We need a tracked inspection robot for nuclear plants after an accident: it goes in where people can't, by radio, and comes back with pictures, gamma dose and air temperature. Plants order them singly, each for their own buildings, and I expect about ten a year. It's a premium product. A machine that gets stuck inside costs the customer far more than a dear part, but don't be wasteful.

It has to climb 45° steel stairs and turn round on a 750 mm square landing. Keep it under 500 mm wide. The main camera must see from at least 750 mm up, zoom, and look all round and upwards; I also want fixed views ahead, behind and to one side, and light ahead. For low passages and the van it must get under 600 mm high. It should do 0.4 m/s on the flat and run 8 hours on a 70 W average, from 25.2 V packs to suit our chargers. IP67, because it drives through flooded rooms and gets hosed down. Aim for 45 kg. It must carry 2 kg of the customer's own instrument on a bracket with four M5 holes, 52 by 28 mm.

People will be rough with it. Assume 450 N when someone lifts one end, 1,000 N when it's hauled up hanging by that end, 1,500 N when it's winched out backwards on an M12 shackle, and a 250 N shove on the camera head from the front. Anyone nearby must be able to stop it, and it must then hold still on a stair. We're a machining and prototyping shop with a couple of fitters. Ten a year won't pay for casting dies or injection tools; a simple mould is fine where nothing else will do.

**Design reasoning**

**Stairs that are longer than the landing**

The stairs and the landing pull against each other. On a 45° stair with 200 mm risers the step edges lie 283 mm apart, so a machine needs a long footprint to rest on two or three of them. A plain pair of tracks long enough for that, about 1,070 mm by 420 mm, sweeps a circle of 1.15 m when it turns. The landing gives me 750 mm. Short tracks alone, with 410 mm between axles, fit the landing but can come to rest on a single edge and rock on it.

So the length has to fold. I keep a short body and put a small track arm, a flipper, outboard of each corner, 270 mm from axle to tip. Laid flat, they stretch the footprint to 410 + 2 × 270 = 950 mm between tip axles. Stood upright, they leave a machine that fits a circle of about 670 mm. Four flippers cost four more drives, but two at one end would give only 680 mm, which can rest on just two step edges; 950 mm always spans three.

Narrow tracks beside an open belly would hang up on debris. I make each main belt 144.5 mm wide, so that only 34 mm in the middle is not track, and put the hull inside the belt loops. Each belt runs over a low pair of pulleys at either end and two small top rollers. The rollers also tension it: each has its own axle, jacked at both ends over 13 mm, so the belt can be tracked as well as tightened.

**Six drives inside two belts**

I size for 51 kg, which is my running estimate, plus the 2 kg instrument: 520 N.

Tracks: on 45° the pull is 520 × sin 45° = 368 N, or 184 N a side. At the belt's pitch radius of 48.75 mm that is 9.0 N m. A 180 W brushless motor with a 21:1 gearhead and a further 2:1 in spur gears gives 12 N m steadily and 25 at peak. The gearhead sees 4.5 N m of its 15. At 107 rpm the belt runs at 0.54 m/s.

Flippers: when the robot stands on two tips, each shaft carries 520 / 2 × 0.27 = 70 N m. A 70 W motor with a 353:1 gearhead and 40:15 in gears gives 80 N m at peak and 50 steadily, so it can raise the robot, if the slip hub described below doesn't give way first, but must then hold it on the brake.

The flipper motor can't live in the flipper. Its gearhead is 52 mm across, the flipper is under 45 mm wide, and wires would have to cross a wet, turning joint. So each flipper shaft runs through the hollow sleeve that carries the track's sprocket, and nothing electrical goes into a flipper. The flipper gearmotors are 128 mm long, while one half of the hull has 52 mm between centre plate and gear wall. I stagger them in height, so that each reaches through the 20 mm centre plate into the other half.

A drop onto one tip could overload a gearhead that peaks at 45 N m, so the flipper wheel sits in a multi-plate slip hub: 6 faces × 0.1 × 7.8 kN × 20.2 mm = 95 N m. With high friction it slips at 123 N m. The shaft's 13.9 mm square end sees 123,000 / (0.208 × 13.9³) = 220 MPa, a little more with the M6 hole in it. Case-hardening steel, 16MnCr5, bears that, and also gives the needle bearings a hard track. The keyway may be weaker, as it leaves 1.5 mm of wall over the shaft's 10 mm bore: its stress, notch included, has still to be worked out, and the bore narrowed if need be. The idler pins are of the same steel, and so are all gears but the two cut on the drive sleeves. The sleeves meet water at their seals, so they are hardened stainless 420.

All track pulleys have 16 grooves, so flipper belts and main belts run at one speed. Apart from the dome, which is drawn over a simple tool, the belts are the one thing worth a mould: rubber over aramid cord and nylon cloth. HDPE rails and nose shoes carry the main belts between the pulleys.

The right half of the hull is the left half turned about. That makes twenty gear cases and twenty covers a year instead of ten each of four kinds. At that number I mill them from 6061 and bore all seats from one zero, which keeps the gear centres true without a casting. Sheet pieces are laser-cut, shafts and pulleys turned.

**A head that can duck**

The view from 750 mm and the 600 mm passage rule out a fixed mast. A telescope would need sliding seals and a cable that pays out. A hinge needs neither. The mast is a 25 × 30 × 3 mm tube that folds back by hand about a 6 mm pin, with two ball-lock pins ahead of it, until the head lies in an acetal cradle on the rear box. The cable runs inside the tube, with 50 mm of slack coiled above the fold, which takes up 42.

The 250 N shove acts about 371 mm above the pivot: 93 N m. Over the 52 mm between pivot and lock pins that is 1.8 kN, or 32 MPa in double shear if one lock pin takes it all. Just above the foot gussets the tube sees 250 × 450 / 2,290 = 49 MPa. Hollow dowels, not screw friction, carry the shear between tube and hinge plates.

The head is a turned drum under a 2 mm polycarbonate dome. A bought pan-tilt zoom camera moves inside it, so the dome needs only a static seal. The side camera looks through a port, two LEDs shine ahead, and dosimeter and thermometer hang below. The front and rear cameras sit on the mast.

**Water, grease, and a stop on the stairs**

Rubber cords of 2 mm seal the hull's faces. Walls part the greased gears from the motors, batteries and boards. Each sleeve has a double-lip seal facing the water. Each gear case has a vent that opens at 0.2 bar if a cell gases, and the cable slot up into the front box is potted so that the gas stays out of it.

Two stop buttons are wired in series, one on the rear wall and one on top of the front box. With the rear one alone, someone in front would have to reach about 560 mm over the robot; the front one lies about 200 mm behind the handle's front edge. Each has two contacts. Either one takes the drive rail off the packs, and one of them also drops all six motor brakes. On the stair a track brake must hold 9.0 / 42 = 0.21 N m and has 0.8; a flipper brake must hold 70 / 941 = 0.074 N m and has 0.15. Cameras and radio stay on.

Assembly goes outward from the centre plate: inner wheels, gear cases with motors, shafts and gears, covers, then panels, rollers, belts and flippers. Deck, boxes and mast come last. Main belts come off outward once the flippers and the sprockets' outer discs are off. A battery change means undoing four M3 screws on its door.

**Against the brief**

- 45° stairs: to be tested. The climb needs 9.0 N m against 12 steady and 25 at peak, but that leaves out the belts' friction on rails and shoes. Grip and tipping are open too.
- Turning in 750 mm: the room is met, about 670 mm with the flippers upright. With 410 mm of track on the floor and only 179 mm between the main belts' centres it will scrub hard. With even pressure and grip, tracks turn on the spot only up to a ratio of 2, and 410 / 179 is 2.3, so the turn itself isn't shown. The bottom rails must be crowned to shorten the contact, and the turn then tested.
- Width under 500 mm: met, 420 mm.
- Camera at 750 mm: met, 838 mm.
- Under 600 mm folded: met for the van, about 517 mm. Low passages aren't: nobody inside can fold the mast, and its front camera and lamp then look up. Will the buyer pay for a driven hinge, and a camera and lamp on the hull?
- Views and light: met. The main camera pans ±180° and tilts to 90°. With ±170° it would leave a 20° gap astern when zoomed in, where only the fixed rear camera looks.
- 0.4 m/s: met, 0.54 m/s.
- 8 hours: 2 × 25.2 × 14 = 706 Wh is 10 hours at 70 W, or 8 on 80% of the charge. Met on paper, as a mission average; climbing stairs at full speed takes over 200 W. The packs have seven cells in series and charge at 29.4 V; whether the brief's chargers give that is still to be asked.
- IP67: to be tested. Only the rear box has a test port. IP67 covers a dip, not a hose, so it needs a jet test too.
- Radio and radiation: not shown. The buyer must name the walls to reach through and the dose to withstand; the radio, the dosimeter's range and all electronics must then be checked against them.
- 45 kg: missed. I estimate 51 kg, to be weighed. Six gearmotors alone are 7 kg, and the milled hull is heavy. No cheap cut saves 6 kg: will 51 do for the buyer?
- Instrument: the holes are met, four M5 at 52 × 28 mm on the nose plate. Two M4 screws hold that plate, so 2 kg on rough stairs is to be tested. The front holes have 32 mm of height under the handle's bar, and there is no spare socket for power or data.
- Lifting and hanging: the handle's bar sees about 21 MPa in either case. Its two M6 screws bear an estimated 1.1 kN each when it hangs. To be proof-loaded.
- Winching: the 13 mm eye has 300 mm² of section, so 5 MPa. The rest of the path is to be proof-pulled.
- Shove on the head: pins and tube are well within their strength; gussets and foot are to be proof-loaded. Flippers upright, the robot tips first: 250 × 0.74 = 185 N m against 520 × 0.205 = 107. So the computer must keep the rear ones flat, for 520 × 0.475 = 247, except to turn, as it could hardly do that with 680 mm of track on the floor. Then, and on a 45° stair, where flat ones give 520 × 0.475 × cos 45° = 175 at best, a shove can still tip it: missed there, and a steadier pose has still to be worked out. The handbook tells people to stand clear.
- Stop and hold: the stop is met, with one button at the rear and one on the front box. Holding is met for the tracks on brake torque, but their grip on the steps is to be tested with the climb. The flippers' brakes are strong enough, but they hold through slip hubs that may give way at 66 N m against 70 in the worst pose: not met, and to be tested.
- Cost: not costed.

The slip hub is the compromise I like least. With friction between 0.07 and 0.13 it slips anywhere from 66 to 123 N m. At the low end it could let the robot sink off two tips; at the high end it gives the gearhead about its 45 N m limit. It is set on the bench and can't be reached in the robot, so the fitters measure each one before it goes in. Its springs must still be matched to that, hot and cold, so that it slips well above 70 N m but below the gearhead's limit; if friction varies too much for that, it needs steadier linings. A larger gearhead has no room, since those of the two halves pass each other 1.8 mm apart.

**Easily tipped, hard to hold**

The model that follows has no matched springs or steadier linings in its slip hubs yet, no cure for the tipping, no crowned rails, and no driven hinge or camera and lamp on the hull. The slip hubs, the tipping and the turn hold up its release, and so do the buyer's answers on weight, low passages, chargers, walls and dose.

design.py (build123d, millimetres) builds the pieces and their assembly, and ends with product, the parts list, where each made piece names the folder of its shop programs. Part 1 of 5:

FILE: design.py
"""Tracked survey robot with four flippers and a folding camera mast. The front is -y, the robot's left is +x."""

import math
from collections import defaultdict
from functools import cache

from build123d import *


# ---------------------------------------------------------------- main sizes
HALF_WIDTH = 210
AXLE, AXLE_Z = 205, 58  # each axle from the middle, and its height; heights count from a datum just above the floor
ARM = 270  # flipper, axle to tip axle
FRONT_ANGLE, REAR_ANGLE = 57, 66  # flippers above level
MAST_Y = -215
LEAD, TIGHT, EASY = 0.5, 0.01, 0.02  # lead-in chamfer; a bearing seat in aluminium is so much under size, N7, or over it, H7
PITCH = {2.5: 0.45, 3: 0.5, 4: 0.7, 5: 0.8, 6: 1, 8: 1.25, 12: 1.5, 16: 1.5, 20: 1.5}  # ISO 261
CLEAR = {2.5: 2.9, 3: 3.4, 4: 4.5, 5: 5.5, 6: 6.6, 8: 9}  # ISO 273
COUNTERBORE = {3: 6, 4: 7.6, 5: 9.5}
DOWEL_GRIP, DOWEL_SLIP = 0.01, 0.03  # m6 and E7: a pin is so much over size, and the hole of what comes off it is reamed so much larger
DOWEL_END = 0.3  # room at a diamond pin's end in the gearhead
DIAMOND_L, DIAMOND_LAND, DIAMOND_PLAY = 6, 1.2, 0.02  # a diamond pin's head, after DIN 6321 C: length, width of its two lands, and how far they lie under size
CORD, CORD_LAND, GROOVE_W, GROOVE_DEPTH = 2, 1.4, 2.6, 1.5  # face seals
RING_SEAT, RING_ROOM = 1.15, 3.4  # the seat of an O-ring of 1.5: its depth, and how much wider it is than the ring's bore
BONDED, BONDED_T = {3: (3.6, 7.5), 4: (4.5, 7), 5: (5.7, 10)}, 1  # bonded seals under the heads of screws that pass a sealed wall

# ---------------------------------------------------------------- belts and pulleys
# Each half of the hull has its own frame: X along the robot, Y up, Z outward from the middle. The right half is the left one turned about.
PULLEY_R, FLANGE_R, GROOVES = 47, 50, 16
BAND, RIB_R, RIB_PLAY = 3.5, 3.5, 1  # the belts' drive ribs
CORD_LAYER, BELT_EDGE = 1, 1.5  # aramid cords in the middle of the band, and the plain rubber beside them
FACING = (BAND - CORD_LAYER) / 2  # skim-coated nylon cloth on the ribs; the cord is wound on it, and so lies on the pitch line
LUG_H, LUG_BASE, LUG_TOP = 11, 14, 3
DATUM = PULLEY_R + BAND + LUG_H - AXLE_Z
ROLLER, ROLLER_R, ROLLER_AXLE_D, ROLLER_AXLE_PLAY = (148, 163), 18, 10, 0.08
TAKE_UP = (-5, 8)  # each roller is jacked along at both ends by so much; a belt's two rollers change its path by -3.4 to 5.8
JACK_SEAT, JACK_Z, JACK_GAP = 166, 5, 9  # the inner jack screws' seat and station, and the room behind an ear for the outer ones
MAIN_BELT, INNER_LUG_END, OUTER_LUG_START = (17, 161.5), 58, 97
MAIN_RIBS, MAIN_LUGS, MAIN_LUG_START = 63, 30, -10
FLIPPER_BELT, FLIPPER_RIBS, FLIPPER_LUGS = (173.5, 201.5), 44, 21
FLIPPER_RIB_START, FLIPPER_LUG_START, SLEEVE_ANGLE = 14, 10, 5.2
INNER_WHEEL, WHEEL_FLANGE, WHEEL_WEB = (14, 34), 2.5, (22, 27)
STUB_D, STUB_BORE, STUB_END = 20, 16, 37
SPROCKET, SPROCKET_RIM = (141, 162), 118  # its rim reaches in over the cover's bearing boss
SHOE, SHOE_SCREWS, SHOE_WRAP = (40, 112), [(160, 50), (160, 102)], 62  # carries the belt round each nose, between wheel and sprocket
PULLEY, PULLEY_FLANGE, PULLEY_HUB_END, RECESS_R = (171, 202), 2, 191, 39
DISC_T, DISC_SCREW_R = 2.66, 42

# ---------------------------------------------------------------- flippers
PLATE_T, PLATE_HALF, PLATE_EDGE = 4.76, 46, 1.5
OUTER_PLATE = HALF_WIDTH - PLATE_T
GUIDE_START, ARM_HALF, EYE_R, EYE_D = 170, 18, 24, 40
INNER_ARM = GUIDE_START - PLATE_T
GUIDE_HALF = PULLEY_R - RIB_R  # the ribs slide on it
GUIDE_WALL, INSERT_D, INSERT_L = 10, 5, 8  # its running walls, and the steel inserts that take both plates' screws
PLATE_SCREWS = [(s, t) for s in (47, 137, 227) for t in (-38, 38)]
ARM_SCREWS = [(s, t) for s in (62, 132, 212) for t in (-12, 12)]
HUB_SCREWS = [(s, t) for s in (-23.5, 23.5) for t in (-10, 10)]
HUB_START, HUB_SIZE, CAP_D = 193, (58, 32), 24
SQUARE, SQUARE_R, SQUARE_D, SHAFT_CONE = 14, 1, 18, 190.5  # DIN 79, on the shaft's end; the seals pass over it freely, and a cone leads their lips onto the shaft
SQUARE_PLAY = 0.1  # off the shaft's square, within its h11; nickel and anodising take 0.03 of it
TIP_HEAD_D, TIP_HEAD_T, TIP_SHANK_D = 17, 2, 13
TIP_SHOULDER, TIP_PILOT_D, TIP_STUD = PULLEY_HUB_END + 0.2, 7.8, (195, 202)  # the tip's cap seats on its axle, clear of the bearings
THROW = 1  # of the eccentric tip axle; as drawn the belt slides on, and half a turn takes up twice as much
TIP = ARM + THROW

# ---------------------------------------------------------------- gears and shafts
MODULE, BACKLASH, GEAR_W, IDLER_W = 1.5, 0.1, 14, 13
PINION_TEETH, IDLER_TEETH, SMALL_IDLER_TEETH, WHEEL_TEETH = 20, 40, 36, 40
FLIPPER_PINION_TEETH, PINION_SHIFT = 15, 0.4  # the shift keeps its teeth from being undercut
FLIPPER_GEARS, TRACK_GEARS, TRACK_IDLERS = 72, 94, 95
SHAFT_D, SHAFT_START, COLLAR_D, COLLAR_END, SHAFT_END, SHAFT_BORE = 20, 41, 24, 55.5, 204.5, (10, 108)
JOURNAL_D = 16.99  # g6, a slide fit in a 6903 bearing
SLEEVE_D, SLEEVE_BORE, SLEEVE_RECESS_D, NEEDLE_D, NEEDLE_W = 35, 24.5, 28, 26, 16
OUTER_NEEDLE, GREASE_SEAL_W, SHAFT_SEAL, SHAFT_SEAL_D, SHAFT_SEAL_W = 165, 4, 185, 27, 5  # one seal keeps the grease in, and the other faces the water
SEAT_D, SEAL_TRACK_D, SEAT_END = SLEEVE_D + 0.01, SLEEVE_D - 0.08, 130  # bearings are pressed on the first, and pass the second freely
SPROCKET_HEX, PULLEY_HEX, HEX_PLAY = (32, 34), (30, 31.9), 0.05  # across flats and across turned corners; 25 N m presses the flats with 21 MPa
HEX_UNDER = 0.05  # off the sleeves' flats, which are hardened and not ground
# The slip hub runs in the gears' grease, lithium NLGI 1 on mineral oil: 6 faces x 0.1 x 7.8 kN x 20.2 mm is 95 N m, and 66 to 123 at a friction of 0.07 to 0.13.
# The gearhead bears 45 N m, which is 125 at a wheel that drives it back. The springs are set on the flat of their curve: 0.3 of wear takes off 4% of their force.
SPRINGS, SPRING_T, SPRING_CONE, SLIP_NUT_T = 3, 1.3, 0.4, 4  # nested; the cone is 1.85 high when free
SLIP_D, LINING_T, LINING_D, CLUTCH_PLATE_T, PRESSURE_PLATE_T = 30, 1.2, 49, 1, 2.5
HUB_SLOTS, CUP_D, CUP_H, CUP_SLOTS = (4, 6, 2), 56, 5.5, (6, 8)  # linings are keyed to the hub (count, width, depth), plates to the wheel's cup
PIN_D, SPIGOT_D, PIN_BORE, PIN, PIN_SHOULDER = 14, 10, 6, (64, 116), 109.8
PIN_RELIEF = 0.3  # under an idler pin's end, so that it stands on its shoulder alone
CAGE_D, SPACER_D, WASHER_T = 18, 20, 1.8  # an idler's needles bear 12 kN at rest; the slipping hub puts 6.5 kN on them, and 8.4 at most
IDLER_HUB_D, IDLER_RIM, IDLER_WEB = 25, 5.5, 4  # the rim is measured from the pitch circle
IDLER_HOLES = {IDLER_TEETH: (8, 11), SMALL_IDLER_TEETH: (9, 8)}  # count and diameter
MOTOR_SHAFT_D, MOTOR_PILOT_D, MOTOR_PILOT_H, MOTOR_SCREW_R, GEARHEAD_D = 12, 26, 2, 20, 52
NEAR_SCREWS, FAR_SCREWS, MOTOR_DOWELS = (-45, 45), (135, 225), (75, 285)  # on a gearhead's face, from the line to its idler; the far screws and the diamond pins also hold the pinion's carrier
PINION_BEARINGS, PINION_PLAY, PINION_SHOULDER_D, CARRIER_R, CARRIER_TOP = (64.5, 85.7), 0.2, 19.5, 18.5, 94  # a flipper's pinion runs in its own two bearings, so its gearhead bears torque only
SHAFT_KEY, SHAFT_KEY_L = 74, 32  # middle and length of a DIN 6885 key
SPLINES, SPLINE_BORE, SPLINE_D, SPLINE_W = 6, 13, 16, 3.5  # ISO 14, on the tracks' gearheads
SPLINE_SLOT, SPLINE_TOOTH = SPLINE_W + 0.06, SPLINE_W - 0.06  # its sliding fit: H11 in a hardened hub, d10 on the shaft
FINE_SPLINES, FINE_BORE, FINE_ROOT, FINE_TIP = 13, 10.4, (5.1, 1.8), (6, 0.76)  # DIN 5480, 12 x 0.8, on the flippers' gearheads: radius and width of a tooth
ENCODER_T, ENCODER_SCREW_R, ENCODER_Z, ENCODER_PILOT_D, ENCODER_BORE = 5, 26, 53, 40, 34.8
CODE_RING, CODE_RING_BORE, CODE_RING_D = (48.5, 53.5), 22, 34  # pressed on the shaft, against its collar
BEARINGS = {"6000": (10, 15.1, 26, 8), "6804": (20, 23.8, 32, 7), "6903": (17, 21.2, 30, 7), "6907": (35, 41, 55, 10)}  # bore, inner ring, outside, width


def polar(centre, r, angle):
    return centre[0] + r * math.cos(math.radians(angle)), centre[1] + r * math.sin(math.radians(angle))


def ring_of(r, count, start=0, centre=(0, 0)):
    return [polar(centre, r, start + 360 * k / count) for k in range(count)]


def mirrored(points):
    return [(-x, *rest) for x, *rest in points]


def both(points):
    return [*points, *mirrored(points)]


def spread(a, b, shift=0):
    return MODULE * ((a + b) / 2 + shift)


def on_gearhead(angles, centre=(0, 0), turn=0):
    return [polar(centre, MOTOR_SCREW_R, turn + angle) for angle in angles]


HUB = (AXLE, AXLE_Z)
DISC_SCREWS = ring_of(DISC_SCREW_R, 4, 180 / GROOVES)
IDLER = polar(HUB, spread(WHEEL_TEETH, IDLER_TEETH), 151)
PINION_SPREAD, LOW_ANGLE, HIGH_ANGLE = spread(IDLER_TEETH, FLIPPER_PINION_TEETH, PINION_SHIFT), 223, 143
LOW_MOTOR, HIGH_MOTOR = (polar(IDLER, PINION_SPREAD, angle) for angle in (LOW_ANGLE, HIGH_ANGLE))
SECOND_IDLER = polar(IDLER, spread(IDLER_TEETH, SMALL_IDLER_TEETH), 175)
TRACK_MOTOR = polar(SECOND_IDLER, spread(SMALL_IDLER_TEETH, PINION_TEETH), 145)
FLIPPER_MOTORS = {1: HIGH_MOTOR, -1: mirrored([LOW_MOTOR])[0]}  # staggered, so that each passes the other half's
MOTOR_TURNS, MOTOR_SCREWS = {1: HIGH_ANGLE - 180, -1: 360 - LOW_ANGLE}, on_gearhead(NEAR_SCREWS + FAR_SCREWS)
IDLER_PINS = [*both([IDLER]), SECOND_IDLER]

# ---------------------------------------------------------------- hull
SPINE, NOSE_START, NOSE_FLOOR, BULKHEAD, SPLIT = 10, 38, 50, (62, 70), 92  # stations outward from the middle
JOURNAL_END, TRACK_FACE = SHAFT_START + BEARINGS["6903"][3], SPLIT - 8
COVER_FLOOR, COVER_FLANGE, COVER_END, PANEL_END = 110, 114, 139, 160
HULL_BOTTOM, HULL_TOP, HULL_END, NOSE_R, WALL = 23, 176, 154, 38, 5.5
DECK_Z, SPINE_NOSE_R, SPINE_LOBE = 200, 36, (230, 88)
TOW_EYE, TOW_EYE_D, TOW_EYE_R = (243, 137), 13, 14  # at the rear, clear of wheels and lugs; it takes the pin of an M12 shackle
VENT, VENT_D = (116, 25), 16  # height and station, in an end wall of each gear case
CASE_SCREWS, CASE_SCREW_SEAT = both([(86, 48), (86, 156), (140.5, 86)]), 51
CASE_DOWELS, COVER_DOWELS = both([(86, 36)]), both([(60, 171)])
COVER_SCREWS, COVER_SCREW_SEAT = [*both([(96, 29), (172, 28), (196, 100.5), (112, 170.5)]), (12, 170.5)], 109
COVER_JACKS, PARTITION = both([(148, 30)]), 3.5  # threads that lift the cover off its dowels; the walls round the gears and the battery
BOTTOM_RAIL_T, TOP_RAIL_T, RAIL_WEAR, RAIL_END = 8.2, 4.7, 1, 152
RAIL_SCREWS = both([(86, 30), (80, 120)])  # along, outward
BATTERY_BAY, BOARD_BAY, CABLE_WINDOW = (-71, 71, 31, 74), (-46, 62, 96, 160), (-46, -12, 96, 160)
BOARD, BOARD_AT, BOARD_T, BOARD_LEVEL, BOARD_SPACER = (68, 58), (26, 128), 1.6, 118, 15
PANEL_BOTTOM, PANEL_TOP, PANEL_REAR, PANEL_NOTCHES = 80.5, 180, -86, (-16, 39, 95)
BOARD_HOLES = [(x, y) for x in (-14, 30) for y in (-25, 25)]
UPPER_LEVEL = BOARD_LEVEL + BOARD_T + BOARD_SPACER
MOTOR_PLUG, SENSOR_PLUG, BUS_PLUG, MODULE_X = 17, (-10.5, 10.5), (29.8, 13), 9.5  # on a driver board
PAD_SEAT, PAD_SEAT_START = PANEL_END - 10, 18  # inside a side panel, the land over the track driver's modules
THERMAL_PAD_T, THIN_PAD_T = 5, 3.5  # the drivers' gap pads when free; fitted, they are squeezed 20%
PANEL_SCREWS = [(-30, 86.5), (65, 86.5), (-15, 170), (40, 170)]
DOOR_SCREWS, DOOR_RIBS = both([(80, 36), (80, 68)]), (-67, -22.5, 22.5, 67)
EAR_T, EAR_BOTTOM, EAR_TOP = 8, 124, 165
EARS = {1: (72, (86, 96)), -1: (56, (70, 80))}  # root, and screws, from the middle
EAR_ROWS, EAR_MIDDLE = (133, 157), (EAR_BOTTOM + EAR_TOP) / 2
EAR_SCREWS = {end: [(end * x, y) for x in EARS[end][1] for y in EAR_ROWS] for end in EARS}
GREASE_CAP, GREASE_CAP_R = (131, 94), 28
NAME_PLATE, NAME_PLATE_AT, NAME_PLATE_T = (78, 30), (15, 103), 1.52
NAME_PLATE_HOLES = [(x, y) for x in (-34, 34) for y in (-8, 8)]
CABLE_SLOT, CABLE_SLOT_W = (26, 46), 12  # from the hull up into the front box; an XT60 plug passes
SLOT_X, SLOT_LEADS, SLOT_WIRES = 2, (23.5, 26.5), {"left pack": 30, "right pack": 33.8, "left flippers": 37.6, "right flippers": 41.4, "tracks": 45.2}  # two rows of wires in it
PACK_PLUG, PLUG_FLANGE, PLUG_FLANGE_T, PLUG_HOLES, PLUG_DEPTH = (-24.5, 55), (34, 15.8), 2, both([(12.5, 0)]), 14  # XT60E
PACK_NOSE, PACK_TAPER, PACK_FUNNEL, STRAP = 10, 14, 1.5, (90, 20)  # lead-ins of the pack and of its socket, and its pull strap
LEAK_SENSOR = -60
LEAD_WAYS, LEAD_WAY_W = {1: [(180, 61), (151, 64)], -1: [(-184, 76), (-171, 102), (-151, 104)]}, 12  # from each encoder to a bung in the motor room's wall
BUNG_ANGLES = {1: 160, -1: -15}  # the way that each lead runs through its bung
DECK_SCREWS = (-120, -94, -68, 0, 110)  # M8, three of them next to the mast
SEALED_SCREWS = DECK_SCREWS[:4]  # inside the front box

# ---------------------------------------------------------------- deck
DECK_T, DECK_HALF, DECK_FRONT, DECK_REAR = 13.5, 47.5, -291, 225
WING_T, WING_START, KEEL_HALF, KEEL_END = 5.5, -184, 14.5, 135  # over the tracks the deck is thin and smooth, and clears the lugs by 9
DECK_TOP, NOSE_TOP, BOSS_TOP = DECK_Z + DECK_T, 209.5, 219.5
FRONT_BOX, FRONT_BOX_TOP, FRONT_BOX_SEAT = (-180, 62), 260, 238
FRONT_BOX_SCREWS = [(x, y) for x in (-42, 42) for y in (-174, -56, 56)]
FRONT_BOX_ROOF, FRONT_STOP, FRONT_STOP_PLUG = 2, (-26, -101), (-42, 0)  # the front stop button goes down between the computer and the power board; its plug is on that board
BOX_SOCKET_X, BOX_SOCKETS, MAST_SOCKET = 14, (247.5, 226.5), (-150, 247)  # power above data
PLUG_KNEE, PLUG_ARM, TAIL_KNEE, TAIL_ARM = 20.5, 31, 15.5, 25  # the angled plugs, M12 and M8
MAST_PLUG_L, AERIAL_PLUG_L, GLAND_H, GLAND_HOLES = 32, 28, 20, (2.2, -2.2)  # the straight plugs, and the link's gland
COMPUTER_Y, RESISTOR_Y, RESISTOR_T, RESISTOR_SWITCH, MODULE_HOLES = -137, -34, 1.5, -12, [(x, y) for x in (-10, 10) for y in (-31, 31)]
POWER_BOARD, POWER_Y, POWER_HOLES = (116, 66), -42, [(x, y) for x in (-54, 54) for y in (-29, 29)]  # its x runs along the robot
POWER_PLUG_X, POWER_PLUGS = 42, {"left pack": (27, 7.2), "right pack": (16.5, 7.2), "tracks": (-27, 7.2), "left flippers": (-17.5, 5), "right flippers": (-9, 5)}  # row, and pitch of the poles
BUS_X, BUS_ROWS, LEAK_ROW = 54, (-15.5, -4.5, 6.5), 16.5
CHARGE_PLUG, STOP_PLUG, TRUNK_PLUG, HEAD_PLUG, RESISTOR_PLUG, THERMAL_PLUG = (42, 3), (-41.5, 28), (-53.5, 13), (-53.5, -14), (-38, -27), (-31, 22.5)
REAR_BOX, REAR_BOX_HALF, REAR_BOX_Z, LID_T = (133, 243), 123, (225, 270), 3.04
RIM_Z = REAR_BOX_Z[1] - LID_T
REAR_BOX_FLOOR = REAR_BOX_Z[0] + 3
POSTS = [(x, y) for x in (-30, 30) for y in (164, 212)]
LID_SCREWS = [(x, y) for x in (-114, -55, 55, 114) for y in (137, 239)]
FASCIA_HALF, FASCIA_Z, FASCIA_T = 103, (229, 266), 2.66
FASCIA_SCREWS = both([*((x, 262) for x in (14, 42, 69, 97)), (97, 233), (42, 233)])
FRONT_WALL, WINDOW_D = 8, 23  # behind the fascia
SOCKET_Z, SOCKETS, MAIN_SWITCH = 247.5, (-77, 21, 79), -24
CHARGING_X = -85  # on the rear wall, where a straight plug has room
RADIO_AT, MODULE_BOSS, MODULE_H, PORT_DEPTH = (72, 188), 234, 20, 7
CRADLE_HALF, CRADLE_Y, CRADLE_TOP, CRADLE_SCREWS = 63, (146, 156), 293, (-50, 50)
AERIAL, AERIAL_SCREWS = (-97, 9, 214, 232), [(-88, 223), (0, 223)]
HANDLE_HALF, HANDLE_DEPTH, HANDLE_BAR, HANDLE_Z, HANDLE_SCREWS = 72, 25, 6, (196, 218, 250, 261), [(x, (DECK_Z + NOSE_TOP) / 2) for x in (-15, 15)]
HANDLE_BACK, HANDLE_BOLTS = DECK_FRONT + HANDLE_DEPTH - HANDLE_BAR, both([(60, -280)])  # its cheeks stand on two ears of the deck, each on an M6 that bears 1.1 kN when the robot hangs
NOSE_PLATE_END, NOSE_PLATE_T, NOSE_SLOTS = -248, 8, (-34, 0, 34)
NOSE_SCREWS = [(x, -262) for x in (-17, 17)]
INSTRUMENT_HOLES = [(x, y) for x in (-26, 26) for y in (-283, -255)]  # M5, for the bracket of an added instrument

# ---------------------------------------------------------------- mast
MAST_W, MAST_D, MAST_WALL, FOLD_Z = 25, 30, 3, 374
GUSSET_T, GUSSET_REACH, GUSSET_SQUARE, FOOT_FLANGE, HEAD_FLANGE = 4.5, 17, 50, 8, 6
BAR_HOLES, BAR_SIZE, BAR_T, BUSH_T = (0, 10, 20, 30), (-4.5, 4.5, -5, 35), 3.42, 5  # nut bars and cable bushes inside the tubes
CARRIER_END, CABLE_WAY_D, CABLE_SLIT = 2.5, 13, 6  # the mast cable's upper plug goes in straight from the foot, and its tail is laid out through the slit
CARRIER_WAY_D, CARRIER_WINDOW, CARRIER_PLAY = 12, 6.4, 0.3  # of a nut carrier: the way for the cable's plug of 10, the window behind each bar, and its room to each wall of the tube
HOLLOW_DOWEL, DOWEL_SEAT = (4.2, 6, 5), 2.5  # m6, round the first and last screw of each row at the fold, half in the tube and half in the plate
FOLD_PLAY, LATCH_PLAY, SPOT_FACE = 0.1, 0.2, 0.8  # between the tubes' ends; fore and aft of the lock pins, for the tube's tolerance; under the cheeks' screws
FOOT_ROW, HEAD_ROW = ([first + s for s in BAR_HOLES] for first in (29.5, 20))  # screws, from the flange
PIVOT, PIVOT_D, KNUCKLE_R = (28, 367), 6, 7  # behind the mast's axis, and height
LOCK_PINS, LOCK_PIN_D = [(-24, 368), (-24, 352)], 6
FOLDED_PIN, LUG_R = (21.5, 358), 5.5  # one of the pins goes here to lock the folded mast
CHEEK_T, CHEEK_EDGE, CHEEK_ROW = 6.35, 0.8, [330 + s for s in BAR_HOLES]
CHEEK_OUT = MAST_W / 2 + CHEEK_T
LEAF_T, LEAF_TOP, LEAF_ROW = 4.5, 417, [388 + s for s in BAR_HOLES[:3]]
CAMERA_SOCKET, CAMERA_PLUG_L = (11, 6.5), 27  # on a mast camera: above its middle, and from its back
STRAP_T, STRAP_Z, STRAP_MAST_HOLES, STRAP_CAMERA_HOLES = 3.04, 566, (-8, 8), [(20, -4), (20, 4)]
CABLE_HOLE_Z, CLIP_Z = 226, 631

# ---------------------------------------------------------------- head
HEAD_Z, DRUM_R, DRUM_BORE_R = 686, 114, 107
FLOOR_T, SPIGOT_TOP, DRUM_TOP, LIP_T, LIP_R = 5, 13, 100, 6, 98  # heights above the head's underside
FLOOR_WEB, RELIEF = 3, (18, 37)
RIM_SCREW_R, FLOOR_SCREWS, RING_SCREWS = 110.5, 36, 12
DOME_R, DOME_T, DOME_FLANGE_R, RING_T, DOME_SEAL_R = 99, 2, 106, 6, 102
LAMP_Z, LAMP_SIZE, LAMP_SEAT, LAMP_T, LAMP_FLOOR = 74, (92, 36), 104, 14, 3
LAMP_WINDOW, LAMP_BEZEL, LAMP_FLANGE, PANE_T, LAMPS = (74, 26), (83, 33), 10, 2, (-15, 15)
LAMP_SCREWS, LAMP_BOARD_HOLES = [(x, y) for x in (-41, 41) for y in (-13, 13)], [(-30, 0), (30, 0)]
PORT_Z, PORT_SEAT, PORT_D, PORT_SPIGOT_D, PORT_PANE_D, PORT_CAMERA_D = 66, 111, 52, 36, 34, 26
CAMERA_POSTS, CAMERA_POST_H, TILT_Z = ring_of(60, 3, 90), 30, 835
THERMOMETER_AT, DOSIMETER_AT = (-60, 40), (70, -5)
THERMOMETER_HOLES, DOSIMETER_HOLES = [(-11, -11), (11, 11)], [(0, -24), (0, 24)]
HEAD_GLANDS, SERVER_AT, DESICCANT_AT = [(46, 58), (26, 72)], (0, -64), (84, 107)  # the last as radius and angle
HEAD_BOARD, HEAD_BOARD_AT, HEAD_BOARD_HOLES = (56, 50), (-68, 2), [(-17, -14), (-17, 14), (23, 0)]
HEAD_PLUGS = {"mast": (15, 11), "server": (4, -21), "pan-tilt": (-6, 21), "front camera": (20, 21), "rear camera": (9, 21), "port camera": (-23.5, -5), "lamp": (-21, -21), "thermometer": (-21, 21), "dosimeter": (21, -12)}
UP, DOWN = (0, 0, 1), (0, 0, -1)


# ---------------------------------------------------------------- sketches
def tangents(circles, grow=0):
    """The straight runs of a line that goes anticlockwise round circles (x, y, r); a negative r lies outside it."""
    runs = []
    for (x0, y0, r0), (x1, y1, r1) in zip(circles, [*circles[1:], circles[0]]):
        out = math.degrees(math.atan2(y1 - y0, x1 - x0) - math.acos((r0 - r1) / math.hypot(x1 - x0, y1 - y0)))
        runs.append((polar((x0, y0), r0 + grow, out), polar((x1, y1), r1 + grow, out), out))
    return runs


def wrap(circles, grow=0):
    """The face inside that line, grown all round."""
    runs = tangents(circles, grow)
    with BuildSketch() as sketch:
        with BuildLine():
            for (x, y, r), (_, a, come), (b, c, go) in zip(circles, [runs[-1], *runs], runs):
                if math.dist(a, b) > 1e-4:
                    turn = (go - come) % 360 if r > 0 else -((come - go) % 360)
                    ThreePointArc(a, polar((x, y), r + grow, come + turn / 2), b)
                if math.dist(b, c) > 1e-4:
                    Line(b, c)
        make_face()
    return sketch.sketch


def corners(*points):
    """The circles that round the corners (x, y, r) of an anticlockwise polygon."""
    circles = []
    for before, (x, y, r), after in zip([points[-1], *points], points, [*points[1:], points[0]]):
        a, b = (Vector(p[0] - x, p[1] - y).normalized() for p in (before, after))
        centre = Vector(x, y) + (a + b).normalized() * (r / math.sin(math.acos(a.dot(b)) / 2))
        circles.append((centre.X, centre.Y, r if b.cross(a).Z > 0 else -r))
    return circles


def outline(*points):
    return wrap(corners(*points))


def symmetric(half):
    return [*half, *mirrored(half[::-1])]


def box_corners(x0, x1, y0, y1, r):
    return corners((x0, y0, r), (x1, y0, r), (x1, y1, r), (x0, y1, r))


def rect(x0, x1, y0, y1, r=0):
    return wrap(box_corners(x0, x1, y0, y1, r))


def centred(size, r=0, at=(0, 0)):
    return rect(at[0] - size[0] / 2, at[0] + size[0] / 2, at[1] - size[1] / 2, at[1] + size[1] / 2, r)


def obround(a, b, width):
    return wrap([(*a, width / 2), (*b, width / 2)])


def arc_slot(centre, r, middle, sweep, width):
    with BuildSketch() as sketch:
        with BuildLine() as line:
            CenterArc(centre, r, middle - sweep / 2, sweep)
        SlotArc(line.wire(), width)
    return sketch.sketch


def lozenge(length, width):
    return obround(((width - length) / 2, 0), ((length - width) / 2, 0), width)


def discs(d, points=((0, 0),)):
    with BuildSketch() as sketch:
        with Locations(*points):
            Circle(d / 2)
    return sketch.sketch


def hexagon(across):
    with BuildSketch() as sketch:
        RegularPolygon(across / 2, 6, major_radius=False)
    return sketch.sketch


def spokes(count, width, r0, r1, start=0):
    with BuildSketch() as sketch:
        with PolarLocations((r0 + r1) / 2, count, start):
            Rectangle(r1 - r0, width)
    return sketch.sketch


def less(face, *holes):
    with BuildSketch() as sketch:
        add(face)
        for hole in holes:
            add(hole, mode=Mode.SUBTRACT)
    return sketch.sketch


def shifted(points, by):
    return [(x + by[0], y + by[1]) for x, y in points]


def section(*points):
    """Half a round piece, for revolving: corners (r, z), or (r, z, chamfer)."""
    line = []
    for before, (r, z, *cut), after in zip([points[-1], *points], points, [*points[1:], points[0]]):
        here = Vector(r, z)
        line += [here + (Vector(*p[:2]) - here).normalized() * cut[0] for p in (before, after)] if cut else [here]
    with BuildSketch(Plane.XZ) as sketch:
        Polygon(*line, align=None)
    return sketch.sketch


def steps(*rows):
    """The section of a solid stepped piece: rows (diameter, from, to), one after the other along z."""
    return section((0, rows[0][1]), *((d / 2, z) for d, *ends in rows for z in ends), (0, rows[-1][2]))


def tube(bore, outside, z0, z1):
    return section((bore / 2, z0), (outside / 2, z0), (outside / 2, z1), (bore / 2, z1))


def teeth(count, shift=0):
    """An involute spur gear, 20 degrees, with a tooth on +x."""
    pitch_r, angle = MODULE * count / 2, math.radians(20)
    middle_r, thickness = pitch_r + shift * MODULE, MODULE * (math.pi / 2 + 2 * shift * math.tan(angle)) - BACKLASH
    base_r, tip_r, root_r = pitch_r * math.cos(angle), middle_r + MODULE, middle_r - 1.25 * MODULE

    def half(r):
        roll = math.acos(min(base_r / r, 1))
        return math.degrees(thickness / (2 * pitch_r) + math.tan(angle) - angle - math.tan(roll) + roll)

    foot_r, gap = root_r + 0.35 * MODULE, 180 / count
    root_half = min(half(foot_r) + math.degrees(0.3 * MODULE / root_r), gap - 0.3)
    with BuildSketch() as sketch:
        with BuildLine():
            for k in range(count):
                at = lambda r, turn: polar((0, 0), r, 2 * gap * k + turn)
                for side in (-1, 1):
                    ThreePointArc(*(at(r, side * half(r)) for r in (foot_r, middle_r, tip_r)))
                    Line(at(foot_r, side * half(foot_r)), at(root_r, side * root_half))
                Line(at(tip_r, -half(tip_r)), at(tip_r, half(tip_r)))
                Line(at(root_r, root_half), at(root_r, 2 * gap - root_half))
        make_face()
    return sketch.sketch


def fine_spline_corners(play=0):
    """Their involute flanks are drawn straight"""
    return [polar(polar((0, 0), r - play, 360 * k / FINE_SPLINES), side * width / 2, 360 * k / FINE_SPLINES + 90) for k in range(FINE_SPLINES)
            for (r, width), side in ((FINE_ROOT, -1), (FINE_TIP, -1), (FINE_TIP, 1), (FINE_ROOT, 1))]


def fine_splines(play=0):
    with BuildSketch() as sketch:
        Polygon(*fine_spline_corners(play), align=None)
    return sketch.sketch


# ---------------------------------------------------------------- features, used inside a BuildPart
def pad(sketch, z0, z1, on=Plane.XY, mode=Mode.ADD):
    extrude(on.offset(z0) * sketch, amount=z1 - z0, dir=on.z_dir, mode=mode)


def pocket(sketch, z0, z1, on=Plane.XY):
    pad(sketch, z0, z1, on, Mode.SUBTRACT)


def seal_groove(room, z0):
    pocket(less(wrap(room, CORD_LAND + GROOVE_W), wrap(room, CORD_LAND)), z0, z0 + GROOVE_DEPTH)


def ring_seats(bore, points, z0, on=Plane.XY):
    pocket(discs(bore + RING_ROOM, points), z0, z0 + RING_SEAT, on)


def facing(point, way=UP):
    return Plane(origin=point, z_dir=way).location


def level(points, z, way=UP):
    """Places at points (x, y) on a face at height z that looks along way."""
    return [facing((x, y, z), way) for x, y in points]


def drill(hole, places):
    add([place * hole for place in places], mode=Mode.SUBTRACT)


@cache
def hole_of(*profile):
    with BuildPart() as hole:
        revolve(section((0, 0), *profile), Axis.Z)
    return hole.part


def plain(d, depth):
    return hole_of((d / 2, 0), (d / 2, -depth), (0, -depth))


def blind(d, depth):
    return hole_of((d / 2, 0), (d / 2, -depth), (0, -depth - 0.3 * d))


def seat(d, depth, lead=LEAD):
    return hole_of((d / 2 + lead, 0), (d / 2, -lead), (d / 2, -depth), (0, -depth))


def dowel_hole(d, depth):
    return hole_of((d / 2 + 0.3, 0), (d / 2, -0.3), (d / 2, -depth), (d / 2 - 0.1, -depth), (d / 2 - 0.1, -depth - 1), (0, -depth - 1 - 0.3 * (d - 0.2)))


def pin_seat(d, depth, slip=0):
    """Reamed, over a flat floor that keeps the pin from wandering."""
    r, pilot = (d + slip) / 2, d / 2 - 0.1
    return hole_of((r + 0.3, 0), (r, -0.3), (r, -depth), (pilot, -depth), (pilot, -depth - 0.5), (0, -depth - 0.5))


def hollow_dowel_seat():
    return pin_seat(HOLLOW_DOWEL[1], DOWEL_SEAT)


def tapped(d, depth):
    core, end = round(d - PITCH[d], 2) / 2, depth + 3 * PITCH[d]
    return hole_of((d / 2, 0), (d / 2, -depth), (core, -depth), (core, -end), (0, -end - 0.6 * core))


def sunk(size, depth, below=0):
    """For an ISO 10642 screw."""
    head, r = 1.12 * size + below, CLEAR[size] / 2
    return hole_of((head, 0), (r, r - head), (r, -depth), (0, -depth))


def counterbored(size, head_depth, depth):
    """For an ISO 4762 screw."""
    head, r = COUNTERBORE[size] / 2, CLEAR[size] / 2
    return hole_of((head, 0), (head, -head_depth), (r, -head_depth), (r, -depth), (0, -depth))


def keyway(width, reach, z0, z1):
    pocket(rect(0, reach, -width / 2, width / 2), z0, z1)


def key_seat(middle, length, floor, width=6):
    pocket(obround((0, middle + (width - length) / 2), (0, middle + (length - width) / 2), width), floor, floor + 6, Plane.YZ)


def hollow(hub_r, z0, z1):
    """Between a pulley's hub and its rim"""
    pocket(less(discs(2 * RECESS_R), discs(2 * hub_r)), z0, z1)


def rib_grooves(z0, z1):
    pocket(discs(2 * (RIB_R + RIB_PLAY), ring_of(PULLEY_R, GROOVES)), z0, z1)


# ---------------------------------------------------------------- hull
KEEL = (160, HULL_BOTTOM - 20, -20)
CASE = symmetric([KEEL, (*HUB, NOSE_R), (134, 155.5, -10), (118, HULL_TOP - 6, 6)])  # notched for the top rollers
ROOM_FLOOR, ROOM_ROOF, ROOM_END = HULL_BOTTOM + WALL, HULL_TOP - WALL, HULL_END - WALL


def roof_boss(at, r):
    return [(at[0] + r + 6, ROOM_ROOF - 6, 6), (*at, -r), (at[0] - r - 6, ROOM_ROOF - 6, 6)]


PACK_WALL, PACK_ROOF = BATTERY_BAY[1] + PARTITION + 6, BATTERY_BAY[3] + PARTITION + 6  # centres of the corners beside and above the battery's tunnel
GEAR_SIDE = [(PACK_WALL, 37, 6), (*COVER_SCREWS[0], -9), (113, 37, 6), (131, 37, 6), (*COVER_JACKS[0], -9), (*COVER_SCREWS[1], -9), (*HUB, NOSE_R - WALL), (*COVER_SCREWS[2], -9), (179, 103, 6), (134, 130.5, 6),
             (134, 155.5, -10 - WALL), (108, 155.5, 6), *roof_boss(COVER_SCREWS[3], 9)[1:], *roof_boss(COVER_DOWELS[0], 7.5)]
GEAR_ROOM = [*GEAR_SIDE, *roof_boss(COVER_SCREWS[-1], 9), *mirrored(GEAR_SIDE[::-1])]
MOTOR_BOSS = (*TRACK_MOTOR, -GEARHEAD_D / 2 - 5)
PARTITIONS = (-85.5, GEAR_SIDE[-1][0] - PARTITION - 12)  # corners of the dry room, which lies between the two greased ones
IDLE_ROOM = [*mirrored(GEAR_SIDE[11::-1]), (-PACK_WALL, 68, 6), (PARTITIONS[0], PACK_ROOF, -6 - PARTITION), (PARTITIONS[0] - PARTITION - 12, 155.5, 6)]
CASE_DRIVE_ROOM = [*GEAR_SIDE, (GEAR_SIDE[-1][0], 152, 6), MOTOR_BOSS, (PACK_WALL, PACK_ROOF, 6)]
COVER_DRIVE_ROOM = [*GEAR_SIDE, (GEAR_SIDE[-1][0], PACK_ROOF, 6), (BATTERY_BAY[1] - 6, BATTERY_BAY[3] - 6, -6 - PARTITION)]


def dry_room(*boss):
    west, east = PARTITIONS
    return [(west, PACK_ROOF, 6), (east, PACK_ROOF, 6), *boss, (east, ROOM_ROOF - 6, 6), *roof_boss(COVER_SCREWS[-1], 9), *roof_boss(COVER_DOWELS[1], 7.5), (west, ROOM_ROOF - 6, 6)]


MOTOR_ROOM = [(ROOM_END - 8, ROOM_FLOOR + 8, 8), (ROOM_END - 8, 124, 8), (134, 155.5, -10 - WALL), (110.5, ROOM_ROOF - 8, 8)]
BATTERY_ROOM, BOARD_ROOM = box_corners(*BATTERY_BAY, 6), box_corners(*BOARD_BAY, 6)
BOARD_POSTS = shifted(BOARD_HOLES, BOARD_AT)
VENT_PLACE = Plane((-HULL_END, *VENT), z_dir=(-1, 0, 0)).location


def motor_room(*more):
    """The room between the walls, less the bosses of the case screws."""
    (x, low), (_, high), (side, middle) = CASE_SCREWS[:3]
    floor, roof, end = ROOM_FLOOR + 8, ROOM_ROOF - 8, ROOM_END - 8
    return wrap(symmetric([(49, floor, 8)][:len(more)] + [(x - 15, floor, 8), (x, low, -7), (x + 15, floor, 8), MOTOR_ROOM[0], (end, middle - 14.5, 8), (side, middle, -6.3), (end, middle + 14.5, 8),
                           *MOTOR_ROOM[1:], (x + 15, roof, 8), (x, high, -7), (x - 15, roof, 8)]) + list(more))


def rail_holes(z0, z1):
    """For the rails and the nose shoes."""
    drill(tapped(4, 9), [facing((x, y, z), (0, way, 0)) for y, way in ((HULL_BOTTOM, -1), (HULL_TOP, 1)) for x, z in RAIL_SCREWS if z0 < z < z1])
    drill(tapped(4, 10), [facing((x, HULL_BOTTOM - 1, z), (0, -1, 0)) for x, z in both(SHOE_SCREWS) if z0 < z < z1])


def through_seat(d, points, z0, z1, lead=LEAD):
    drill(seat(d, z1 - z0, lead), level(points, z1) + level(points, z0, DOWN))


@cache
def make_centre_plate():
    nose, brow = [KEEL, (*HUB, SPINE_NOSE_R), (247, 74, -7), (*SPINE_LOBE, 10)], [(158, ROLLER[1], 13), (131, DECK_Z - 10, 10)]
    front, rear = [(219, 101, 6), (211, 119, -7)], [(238, 109, -8), (*TOW_EYE, TOW_EYE_R), (186, 159, -8)]
    with BuildPart() as part:
        pad(wrap([*nose, *rear, *brow, *mirrored([*nose, *front, *brow][::-1])]), -SPINE, SPINE)
        pocket(wrap([(217, 117, 6), (218, 137, 6), (197, 137, 6)]), -SPINE, SPINE)
        pocket(motor_room((-37, 58, -4), (37, 58, -4)), -SPINE, SPINE)  # the tongue stops both batteries and carries their plugs
        for end in (1, -1):
            x, y = end * PACK_PLUG[0], PACK_PLUG[1]
            pocket(obround((x, y - 2), (x, y + 12), 16), -SPINE, SPINE)
            drill(tapped(2.5, 4.5), level(shifted(PLUG_HOLES, (x, y)), end * SPINE, (0, 0, end)))
            pocket(obround(*((end * (ROLLER[0] + s), ROLLER[1]) for s in TAKE_UP), ROLLER_AXLE_D), -SPINE, SPINE)
            pocket(centred((40, 40), 6, (end * (JACK_SEAT + 20), ROLLER[1] + 9)), -SPINE, SPINE)
            drill(plain(CLEAR[4], 9), [facing((end * JACK_SEAT, ROLLER[1], z), (end, 0, 0)) for z in (-JACK_Z, JACK_Z)])
            pocket(arc_slot((end * AXLE, AXLE_Z), 24, 270 + end * 40, 140, 12), -SPINE, SPINE)
        for window in ([(166, 43, 11), (183, 88, 10), (200, 100, 7), (172, 135, 7), (162, 131, 7)], [(-50, 185, 9), (-18, 185, 9)], [(66, 185, 9), (92, 185, 9)], [(-26, 35.5, 6), (26, 35.5, 6)]):
            pocket(wrap(window), -SPINE, SPINE)
            if window[0][0] > HULL_END:
                pocket(wrap(mirrored(window)[::-1]), -SPINE, SPINE)
        through_seat(STUB_D, both([HUB]), -SPINE, SPINE)
        through_seat(5, CASE_DOWELS, -SPINE, SPINE, 0.3)
        through_seat(TOW_EYE_D, [TOW_EYE], -SPINE, SPINE)
        drill(plain(5, 2 * SPINE), level(CASE_SCREWS, SPINE))
        drill(tapped(8, 19), [facing((x, DECK_Z, 0), (0, 1, 0)) for x in DECK_SCREWS])
        pocket(obround(*((x, 0) for x in CABLE_SLOT), CABLE_SLOT_W), -DECK_Z, -ROOM_ROOF, Plane.XZ)
    return part.part


@cache
def make_gear_case():
    """All of it lies inside the main belt"""
    with BuildPart() as part:
        pad(wrap(CASE), SPINE, SPLIT)
        for end in (1, -1):  # room for the inner wheels
            pocket(centred((100, 200), at=(end * (HULL_END + 50), AXLE_Z)), SPINE, NOSE_START)
        pocket(motor_room(), SPINE, BULKHEAD[0])
        for room in (CASE_DRIVE_ROOM, dry_room(MOTOR_BOSS), IDLE_ROOM):
            pocket(wrap(room), BULKHEAD[1], SPLIT)
        pocket(wrap(BATTERY_ROOM), BULKHEAD[0], SPLIT)
        pocket(discs(GEARHEAD_D + 3, [TRACK_MOTOR]), BULKHEAD[0], TRACK_FACE)
        pocket(discs(2 * (NOSE_R - WALL), both([HUB])), NOSE_FLOOR, BULKHEAD[1])
        for lead_way in LEAD_WAYS.values():
            for a, b in zip(lead_way, lead_way[1:]):
                pocket(obround(a, b, LEAD_WAY_W), NOSE_FLOOR, BULKHEAD[1])
        for a, b, width in (((165, 73), (174, 93), 16), ((-161, 50), (-162, 68), 16)):
            pocket(obround(a, b, width), NOSE_START + 3, BULKHEAD[1])
        pocket(discs(42, mirrored(FLIPPER_MOTORS.values())), BULKHEAD[0], BULKHEAD[1] - 3)  # the other half's motors end here
        pocket(wrap([(PARTITIONS[0], PACK_ROOF, 6), (20, PACK_ROOF, 6), (20, 155, 6), (-66, 155, 6), (PARTITIONS[0], 134, 6)]), *BULKHEAD)
        seal_groove(symmetric(MOTOR_ROOM), SPINE)
        seal_groove(GEAR_ROOM, SPLIT - GROOVE_DEPTH)
        drill(seat(MOTOR_PILOT_D, 8), level([TRACK_MOTOR], TRACK_FACE, DOWN) + level(FLIPPER_MOTORS.values(), BULKHEAD[0], DOWN))
        drill(counterbored(4, 4.4, 8), level(shifted(MOTOR_SCREWS, TRACK_MOTOR), SPLIT))
        for end, at in FLIPPER_MOTORS.items():
            drill(seat(BEARINGS["6903"][2] - TIGHT, BULKHEAD[1] - PINION_BEARINGS[0], 0.3), level([at], BULKHEAD[1]))
            drill(counterbored(4, 4.4, 8), level(on_gearhead(NEAR_SCREWS, at, MOTOR_TURNS[end]), BULKHEAD[1]))
            drill(plain(CLEAR[4], 8), level(on_gearhead(FAR_SCREWS, at, MOTOR_TURNS[end]), BULKHEAD[1]))
            drill(seat(4, 8, 0.3), level(on_gearhead(MOTOR_DOWELS, at, MOTOR_TURNS[end]), BULKHEAD[1]))
        drill(seat(ENCODER_PILOT_D, NOSE_FLOOR - JOURNAL_END, 0.3), level(both([HUB]), NOSE_FLOOR))
        drill(seat(BEARINGS["6903"][2] - TIGHT, JOURNAL_END - SHAFT_START), level(both([HUB]), JOURNAL_END))
        pocket(discs(24, both([HUB])), SHAFT_START - 1, SHAFT_START)
        drill(tapped(3, 6), level(both(ring_of(ENCODER_SCREW_R, 2, 90, HUB)), NOSE_FLOOR))
        drill(seat(SPIGOT_D, BULKHEAD[1] - PIN[0] + PIN_RELIEF), level(IDLER_PINS, BULKHEAD[1]))
        drill(counterbored(5, BULKHEAD[1] - CASE_SCREW_SEAT, BULKHEAD[1] - SPINE), level(CASE_SCREWS, BULKHEAD[1]))
        drill(dowel_hole(5, 9), level(CASE_DOWELS, SPINE, DOWN))
        drill(dowel_hole(4, 6), level(COVER_DOWELS, SPLIT))
        drill(tapped(4, 9.5), level(COVER_SCREWS, SPLIT))
        drill(plain(VENT_D, WALL), [VENT_PLACE])
        rail_holes(SPINE, SPLIT)
    return part.part


def collars():
    """The walls round both bays, with a finger out to each screw of the panel and the top rail."""
    side, out, ins = -PANEL_REAR, 3, 5.8
    fingers = [corner for x in (46, -9) for corner in ((x, 166, ins), (x, HULL_TOP, out), (x - 12, HULL_TOP, out), (x - 12, 166, ins))]
    return outline((-side, HULL_BOTTOM, out), (side, HULL_BOTTOM, out), (side, 80, out), (71, 80, ins), (71, 127, ins), (102, 127, out), (102, 139, out), (68, 139, ins), (68, 151, ins), (102, 151, out), (102, 163, out),
                   (side, 163, ins), (side, HULL_TOP, out), (74, HULL_TOP, out), (74, 166, ins), *fingers, (-74, 166, ins), (-74, HULL_TOP, out), (-side, HULL_TOP, out), (-side, 151, out),
                   (-52, 151, ins), (-52, 139, ins), (-side, 139, out), (-side, 127, out), (-52, 127, ins), (-52, 80, ins), (-side, 80, out))

@cache
def make_case_cover():
    with BuildPart() as part:
        pad(wrap(CASE), SPLIT, COVER_FLANGE)
        pad(collars(), COVER_FLANGE, COVER_END)
        pad(discs(63, both([HUB])), COVER_FLANGE, COVER_END - 5)
        pad(discs(54, both([HUB])), COVER_FLANGE, COVER_END)
        pad(wrap([(*GREASE_CAP, 16), (*IDLER, 8)]), COVER_FLANGE, COVER_END)
        pad(discs(16, IDLER_PINS[1:]), COVER_FLANGE, PIN[1] + 3)
        for room in (COVER_DRIVE_ROOM, dry_room(), IDLE_ROOM):
            pocket(wrap(room), SPLIT, COVER_FLOOR)
        pocket(wrap(BATTERY_ROOM), SPLIT, COVER_END)
        pocket(wrap(BOARD_ROOM), COVER_FLANGE, COVER_END)
        pocket(rect(*CABLE_WINDOW, 6), COVER_FLOOR, COVER_FLANGE)
        pocket(rect(-24, PARTITIONS[1] + 6, PACK_ROOF - 6, BOARD_BAY[2] - 3, 6), COVER_FLOOR, COVER_END - 3)
        pocket(discs(15, [TRACK_MOTOR]), COVER_FLOOR, COVER_FLOOR + 1.2)  # for the end of its shaft
        drill(seat(BEARINGS["6907"][2] + EASY, SEAT_END - COVER_FLOOR, 0.8), level(both([HUB]), COVER_FLOOR, DOWN))
        drill(seat(47, 7, 0.8), level(both([HUB]), COVER_END))
        pocket(discs(44, both([HUB])), COVER_FLOOR, COVER_END)
        drill(seat(SPIGOT_D, PIN[1] + 0.2 - COVER_FLOOR), level(IDLER_PINS, COVER_FLOOR, DOWN))
        drill(pin_seat(4, DIAMOND_L, DOWEL_SLIP), level(COVER_DOWELS, SPLIT, DOWN))
        drill(plain(5, COVER_FLANGE - SPLIT), level(COVER_JACKS, COVER_FLANGE))
        drill(counterbored(4, COVER_END - COVER_SCREW_SEAT, COVER_END - SPLIT), level(COVER_SCREWS, COVER_END))
        drill(tapped(4, 10), level([*PANEL_SCREWS, *EAR_SCREWS[1], *EAR_SCREWS[-1]], COVER_END))
        drill(tapped(3, 8.5), level(DOOR_SCREWS, COVER_END))
        drill(plain(3, COVER_FLANGE - COVER_FLOOR), level(BOARD_POSTS, COVER_FLANGE))
        drill(plain(20, COVER_END - COVER_FLOOR), level([GREASE_CAP], COVER_END))
        pocket(discs(26, [GREASE_CAP]), COVER_END - GROOVE_DEPTH, COVER_END)
        rail_holes(SPLIT, COVER_END)
    return part.part


@cache
def make_side_panel():
    with BuildPart() as part:
        pad(wrap([(PANEL_REAR + 3, PANEL_BOTTOM + 3, 3), (99.5, PANEL_BOTTOM + 3, 3), (*GREASE_CAP, -GREASE_CAP_R - 1.5), (112, 126, 3), (112, PANEL_TOP - 3, 3), (PANEL_REAR + 3, PANEL_TOP - 3, 3)]), COVER_END, PANEL_END)
        for end, (root, _) in EARS.items():
            pocket(centred((100.4, EAR_TOP - EAR_BOTTOM + 0.4), 6.2, (end * (root - JACK_GAP + 50.2), EAR_MIDDLE)), PANEL_END - EAR_T, PANEL_END)
            drill(plain(CLEAR[4], PANEL_END - COVER_END), level(EAR_SCREWS[end], PANEL_END))
        pocket(centred([size + 0.6 for size in NAME_PLATE], 3.3, NAME_PLATE_AT), PANEL_END - NAME_PLATE_T, PANEL_END)
        pocket(discs(6, [(x, PANEL_TOP) for x in PANEL_NOTCHES]), PANEL_END - 1.5, PANEL_END)
        pocket(wrap(BOARD_ROOM), COVER_END, PAD_SEAT)
        pocket(rect(BOARD_BAY[0] + 2, PAD_SEAT_START, 118, BOARD_BAY[3], 6), COVER_END, PANEL_END - 3.5)
        for size in ((-83, -53, 84, 121), (72, 97, 84, 121), (-83, -21, 166, 178.2), (-9, 34, 166, 178.2), (46, 112, 166, 178.2)):
            pocket(rect(*size, 5.8), COVER_END, PANEL_END - 3)
        for size in ((-83, -53, 139, 151), (69, 112, 139, 151)):
            pocket(rect(*size, 5.8), COVER_END, PANEL_END - EAR_T - 2.5)
        seal_groove(BOARD_ROOM, COVER_END)
        drill(counterbored(4, 4.4, PANEL_END - COVER_END), level(PANEL_SCREWS, PANEL_END))
        drill(tapped(2.5, 4.5), level(shifted(NAME_PLATE_HOLES, NAME_PLATE_AT), PANEL_END - NAME_PLATE_T))
    return part.part


@cache
def make_name_plate():
    with BuildPart() as part:
        pad(centred(NAME_PLATE, 3), 0, NAME_PLATE_T)
        drill(plain(CLEAR[2.5], NAME_PLATE_T), level(NAME_PLATE_HOLES, NAME_PLATE_T))
    return part.part


def ear(end):
    root, (near, far) = EARS[end]
    circles = [(root + 6, EAR_BOTTOM + 6, 6), (128, EAR_BOTTOM + 16, 16), *[(150, 139, -6)] * (end > 0), (*ROLLER, ROLLER_R - 0.5), (124, EAR_TOP + 8, -8), (root + 6, EAR_TOP - 6, 6)]
    with BuildPart() as part:
        pad(wrap(circles if end > 0 else mirrored(circles)[::-1]), 0, EAR_T)
        for y in EAR_ROWS:  # the ear is jacked along with the roller's axle, and is then clamped
            for width, floor in ((COUNTERBORE[4], EAR_T - 4.4), (CLEAR[4], 0)):
                pocket(obround((end * (near - TAKE_UP[1]), y), (end * (far - TAKE_UP[0]), y), width), floor, EAR_T)
        pocket(centred((16, 8), 3.5, (end * (root + 16), EAR_MIDDLE)), 0, EAR_T - 1.5)  # for the tip of the jack screw
        drill(plain(3, 10), [facing((end * root, EAR_MIDDLE, EAR_T / 2), (-end, 0, 0))])
        drill(seat(ROLLER_AXLE_D, 5), level([(end * ROLLER[0], ROLLER[1])], 0, DOWN))
    return part.part


@cache
def make_short_ear():
    return ear(1)


@cache
def make_long_ear():
    return ear(-1)


@cache
def make_battery_door():
    bottom, top = HULL_BOTTOM + 4, PANEL_BOTTOM - 4
    with BuildPart() as part:
        pad(wrap([(PANEL_REAR + 4, bottom, 3), (-PANEL_REAR - 4, bottom, 3), (91, 40, -6), (102, 63, 3), (97, top, 3), (PANEL_REAR + 4, top, 3)]), COVER_END, PANEL_END)
        pocket(wrap(BATTERY_ROOM), COVER_END, PANEL_END - 5)
        seal_groove(BATTERY_ROOM, COVER_END)
        for x in DOOR_RIBS:
            pocket(obround((x, 34), (x, 67), 5.5), PANEL_END - 2, PANEL_END)
        drill(counterbored(3, 3.4, PANEL_END - COVER_END), level(DOOR_SCREWS, PANEL_END))
    return part.part


@cache
def make_grease_cap():
    with BuildPart() as part:
        revolve(section((0, -14), (10, -14, 1), (10, -3), (8.7, -3), (8.7, 0), (GREASE_CAP_R, 0, LEAD), (GREASE_CAP_R, 12, 1), (0, 12)), Axis.Z)
        drill(blind(4, 5), level(ring_of(18, 2, -40), 12))  # for a face spanner
    return part.part


def rail(half, end, thickness, lead):
    with BuildPart() as part:
        pad(rect(-half, half, 20, end, 4), 0, thickness)
        chamfer(part.faces().sort_by(Axis.Z)[-1].edges(), lead)
        for y0, y1 in ((38, 69), (79, 112), (128, end - 10))[:2 + (end > COVER_END)]:
            pocket(rect(12 - half, half - 12, y0, y1, 10), 0, thickness)
        drill(sunk(4, thickness, RAIL_WEAR), level(RAIL_SCREWS, thickness))
    return part.part


@cache
def make_bottom_rail():
    return rail(RAIL_END, PANEL_END, BOTTOM_RAIL_T, 3)


@cache
def make_top_rail():
    """Under the belt"""
    return rail(104, COVER_END - 1, TOP_RAIL_T, 1.5)


SOLE = HULL_BOTTOM - BOTTOM_RAIL_T
SHOE_HOLES = [facing((x, SOLE, z - sum(SHOE) / 2), (0, -1, 0)) for x, z in SHOE_SCREWS]


@cache
def make_nose_shoe():
    """It runs on from the bottom rail and hooks round the nose, under the belt"""
    tail, half = RAIL_END + 0.3, (SHOE[1] - SHOE[0]) / 2
    with BuildPart() as part:
        pad(wrap([(tail + 3, SOLE + 3, 3), (*HUB, AXLE_Z - SOLE), (tail + 3, AXLE_Z, 3)]), -half, half)
        pocket(wrap(CASE), -half, half)
        pocket(outline((*HUB, 0), (*polar(HUB, 60, SHOE_WRAP), 0), (RAIL_END, 2 * AXLE_Z, 0), (RAIL_END, AXLE_Z, 0)), -half, half)
        drill(sunk(4, BOTTOM_RAIL_T + 1, RAIL_WEAR), SHOE_HOLES)
    return part.part


# ---------------------------------------------------------------- belts, pulleys and rollers
MAIN_PATH = [(-AXLE, AXLE_Z, PULLEY_R), (*HUB, PULLEY_R), *both([(*ROLLER, ROLLER_R + RIB_R)])]
FLIPPER_PATH = [(0, 0, PULLEY_R), (ARM, 0, PULLEY_R)]


def stations(path, count, start):
    """Even places along a belt's cords: the point on its inner face, and the angle that looks outward."""
    runs, legs = tangents(path), []
    for (a, b, out), (x, y, r), (_, _, on) in zip(runs, [*path[1:], path[0]], [*runs[1:], runs[0]]):
        legs.append((math.dist(a, b), lambda s, a=a, out=out: (polar(a, s, out + 90), out)))
        legs.append((math.radians((on - out) % 360) * (r + BAND / 2), lambda s, c=(x, y), r=r, out=out: (polar(c, r, turn := out + math.degrees(s / (r + BAND / 2))), turn)))
    total, found = sum(length for length, _ in legs), []
    for k in range(count):
        s = (start + total * k / count) % total
        for length, at in legs:
            if 0 <= s < length:
                found.append(at(s))
            s -= length
    return found


MAIN_RIB_PLACES = stations(MAIN_PATH, MAIN_RIBS, AXLE)
FLIPPER_RIB_PLACES = stations(FLIPPER_PATH, FLIPPER_RIBS, FLIPPER_RIB_START)


def groove_angle(ribs, centre):
    """How a pulley at centre stands when its grooves take those ribs."""
    turns = [math.radians(angle * GROOVES) for point, angle in ribs if math.dist(point, centre) < PULLEY_R + 1e-6]
    return math.degrees(math.atan2(sum(map(math.sin, turns)), sum(map(math.cos, turns)))) / GROOVES


def inside(path, ribs, grow=0):
    """What a belt's inner face encloses, grown into the belt."""
    return less(wrap(path, grow), discs(2 * (RIB_R - grow), [point for point, _ in ribs]))


def facing_cloth(path, ribs, z0, z1):
    with BuildPart() as part:
        pad(less(inside(path, ribs, FACING), inside(path, ribs)), z0 + BELT_EDGE, z1 - BELT_EDGE)
    return part.part


def cord_layer(path, z0, z1):
    """One aramid cord, wound in a helix from one edge; the rubber flows between its turns, but it is drawn as a plain band"""
    with BuildPart() as part:
        pad(less(wrap(path, (BAND + CORD_LAYER) / 2), wrap(path, (BAND - CORD_LAYER) / 2)), z0, z1 - BELT_EDGE)
    return part.part
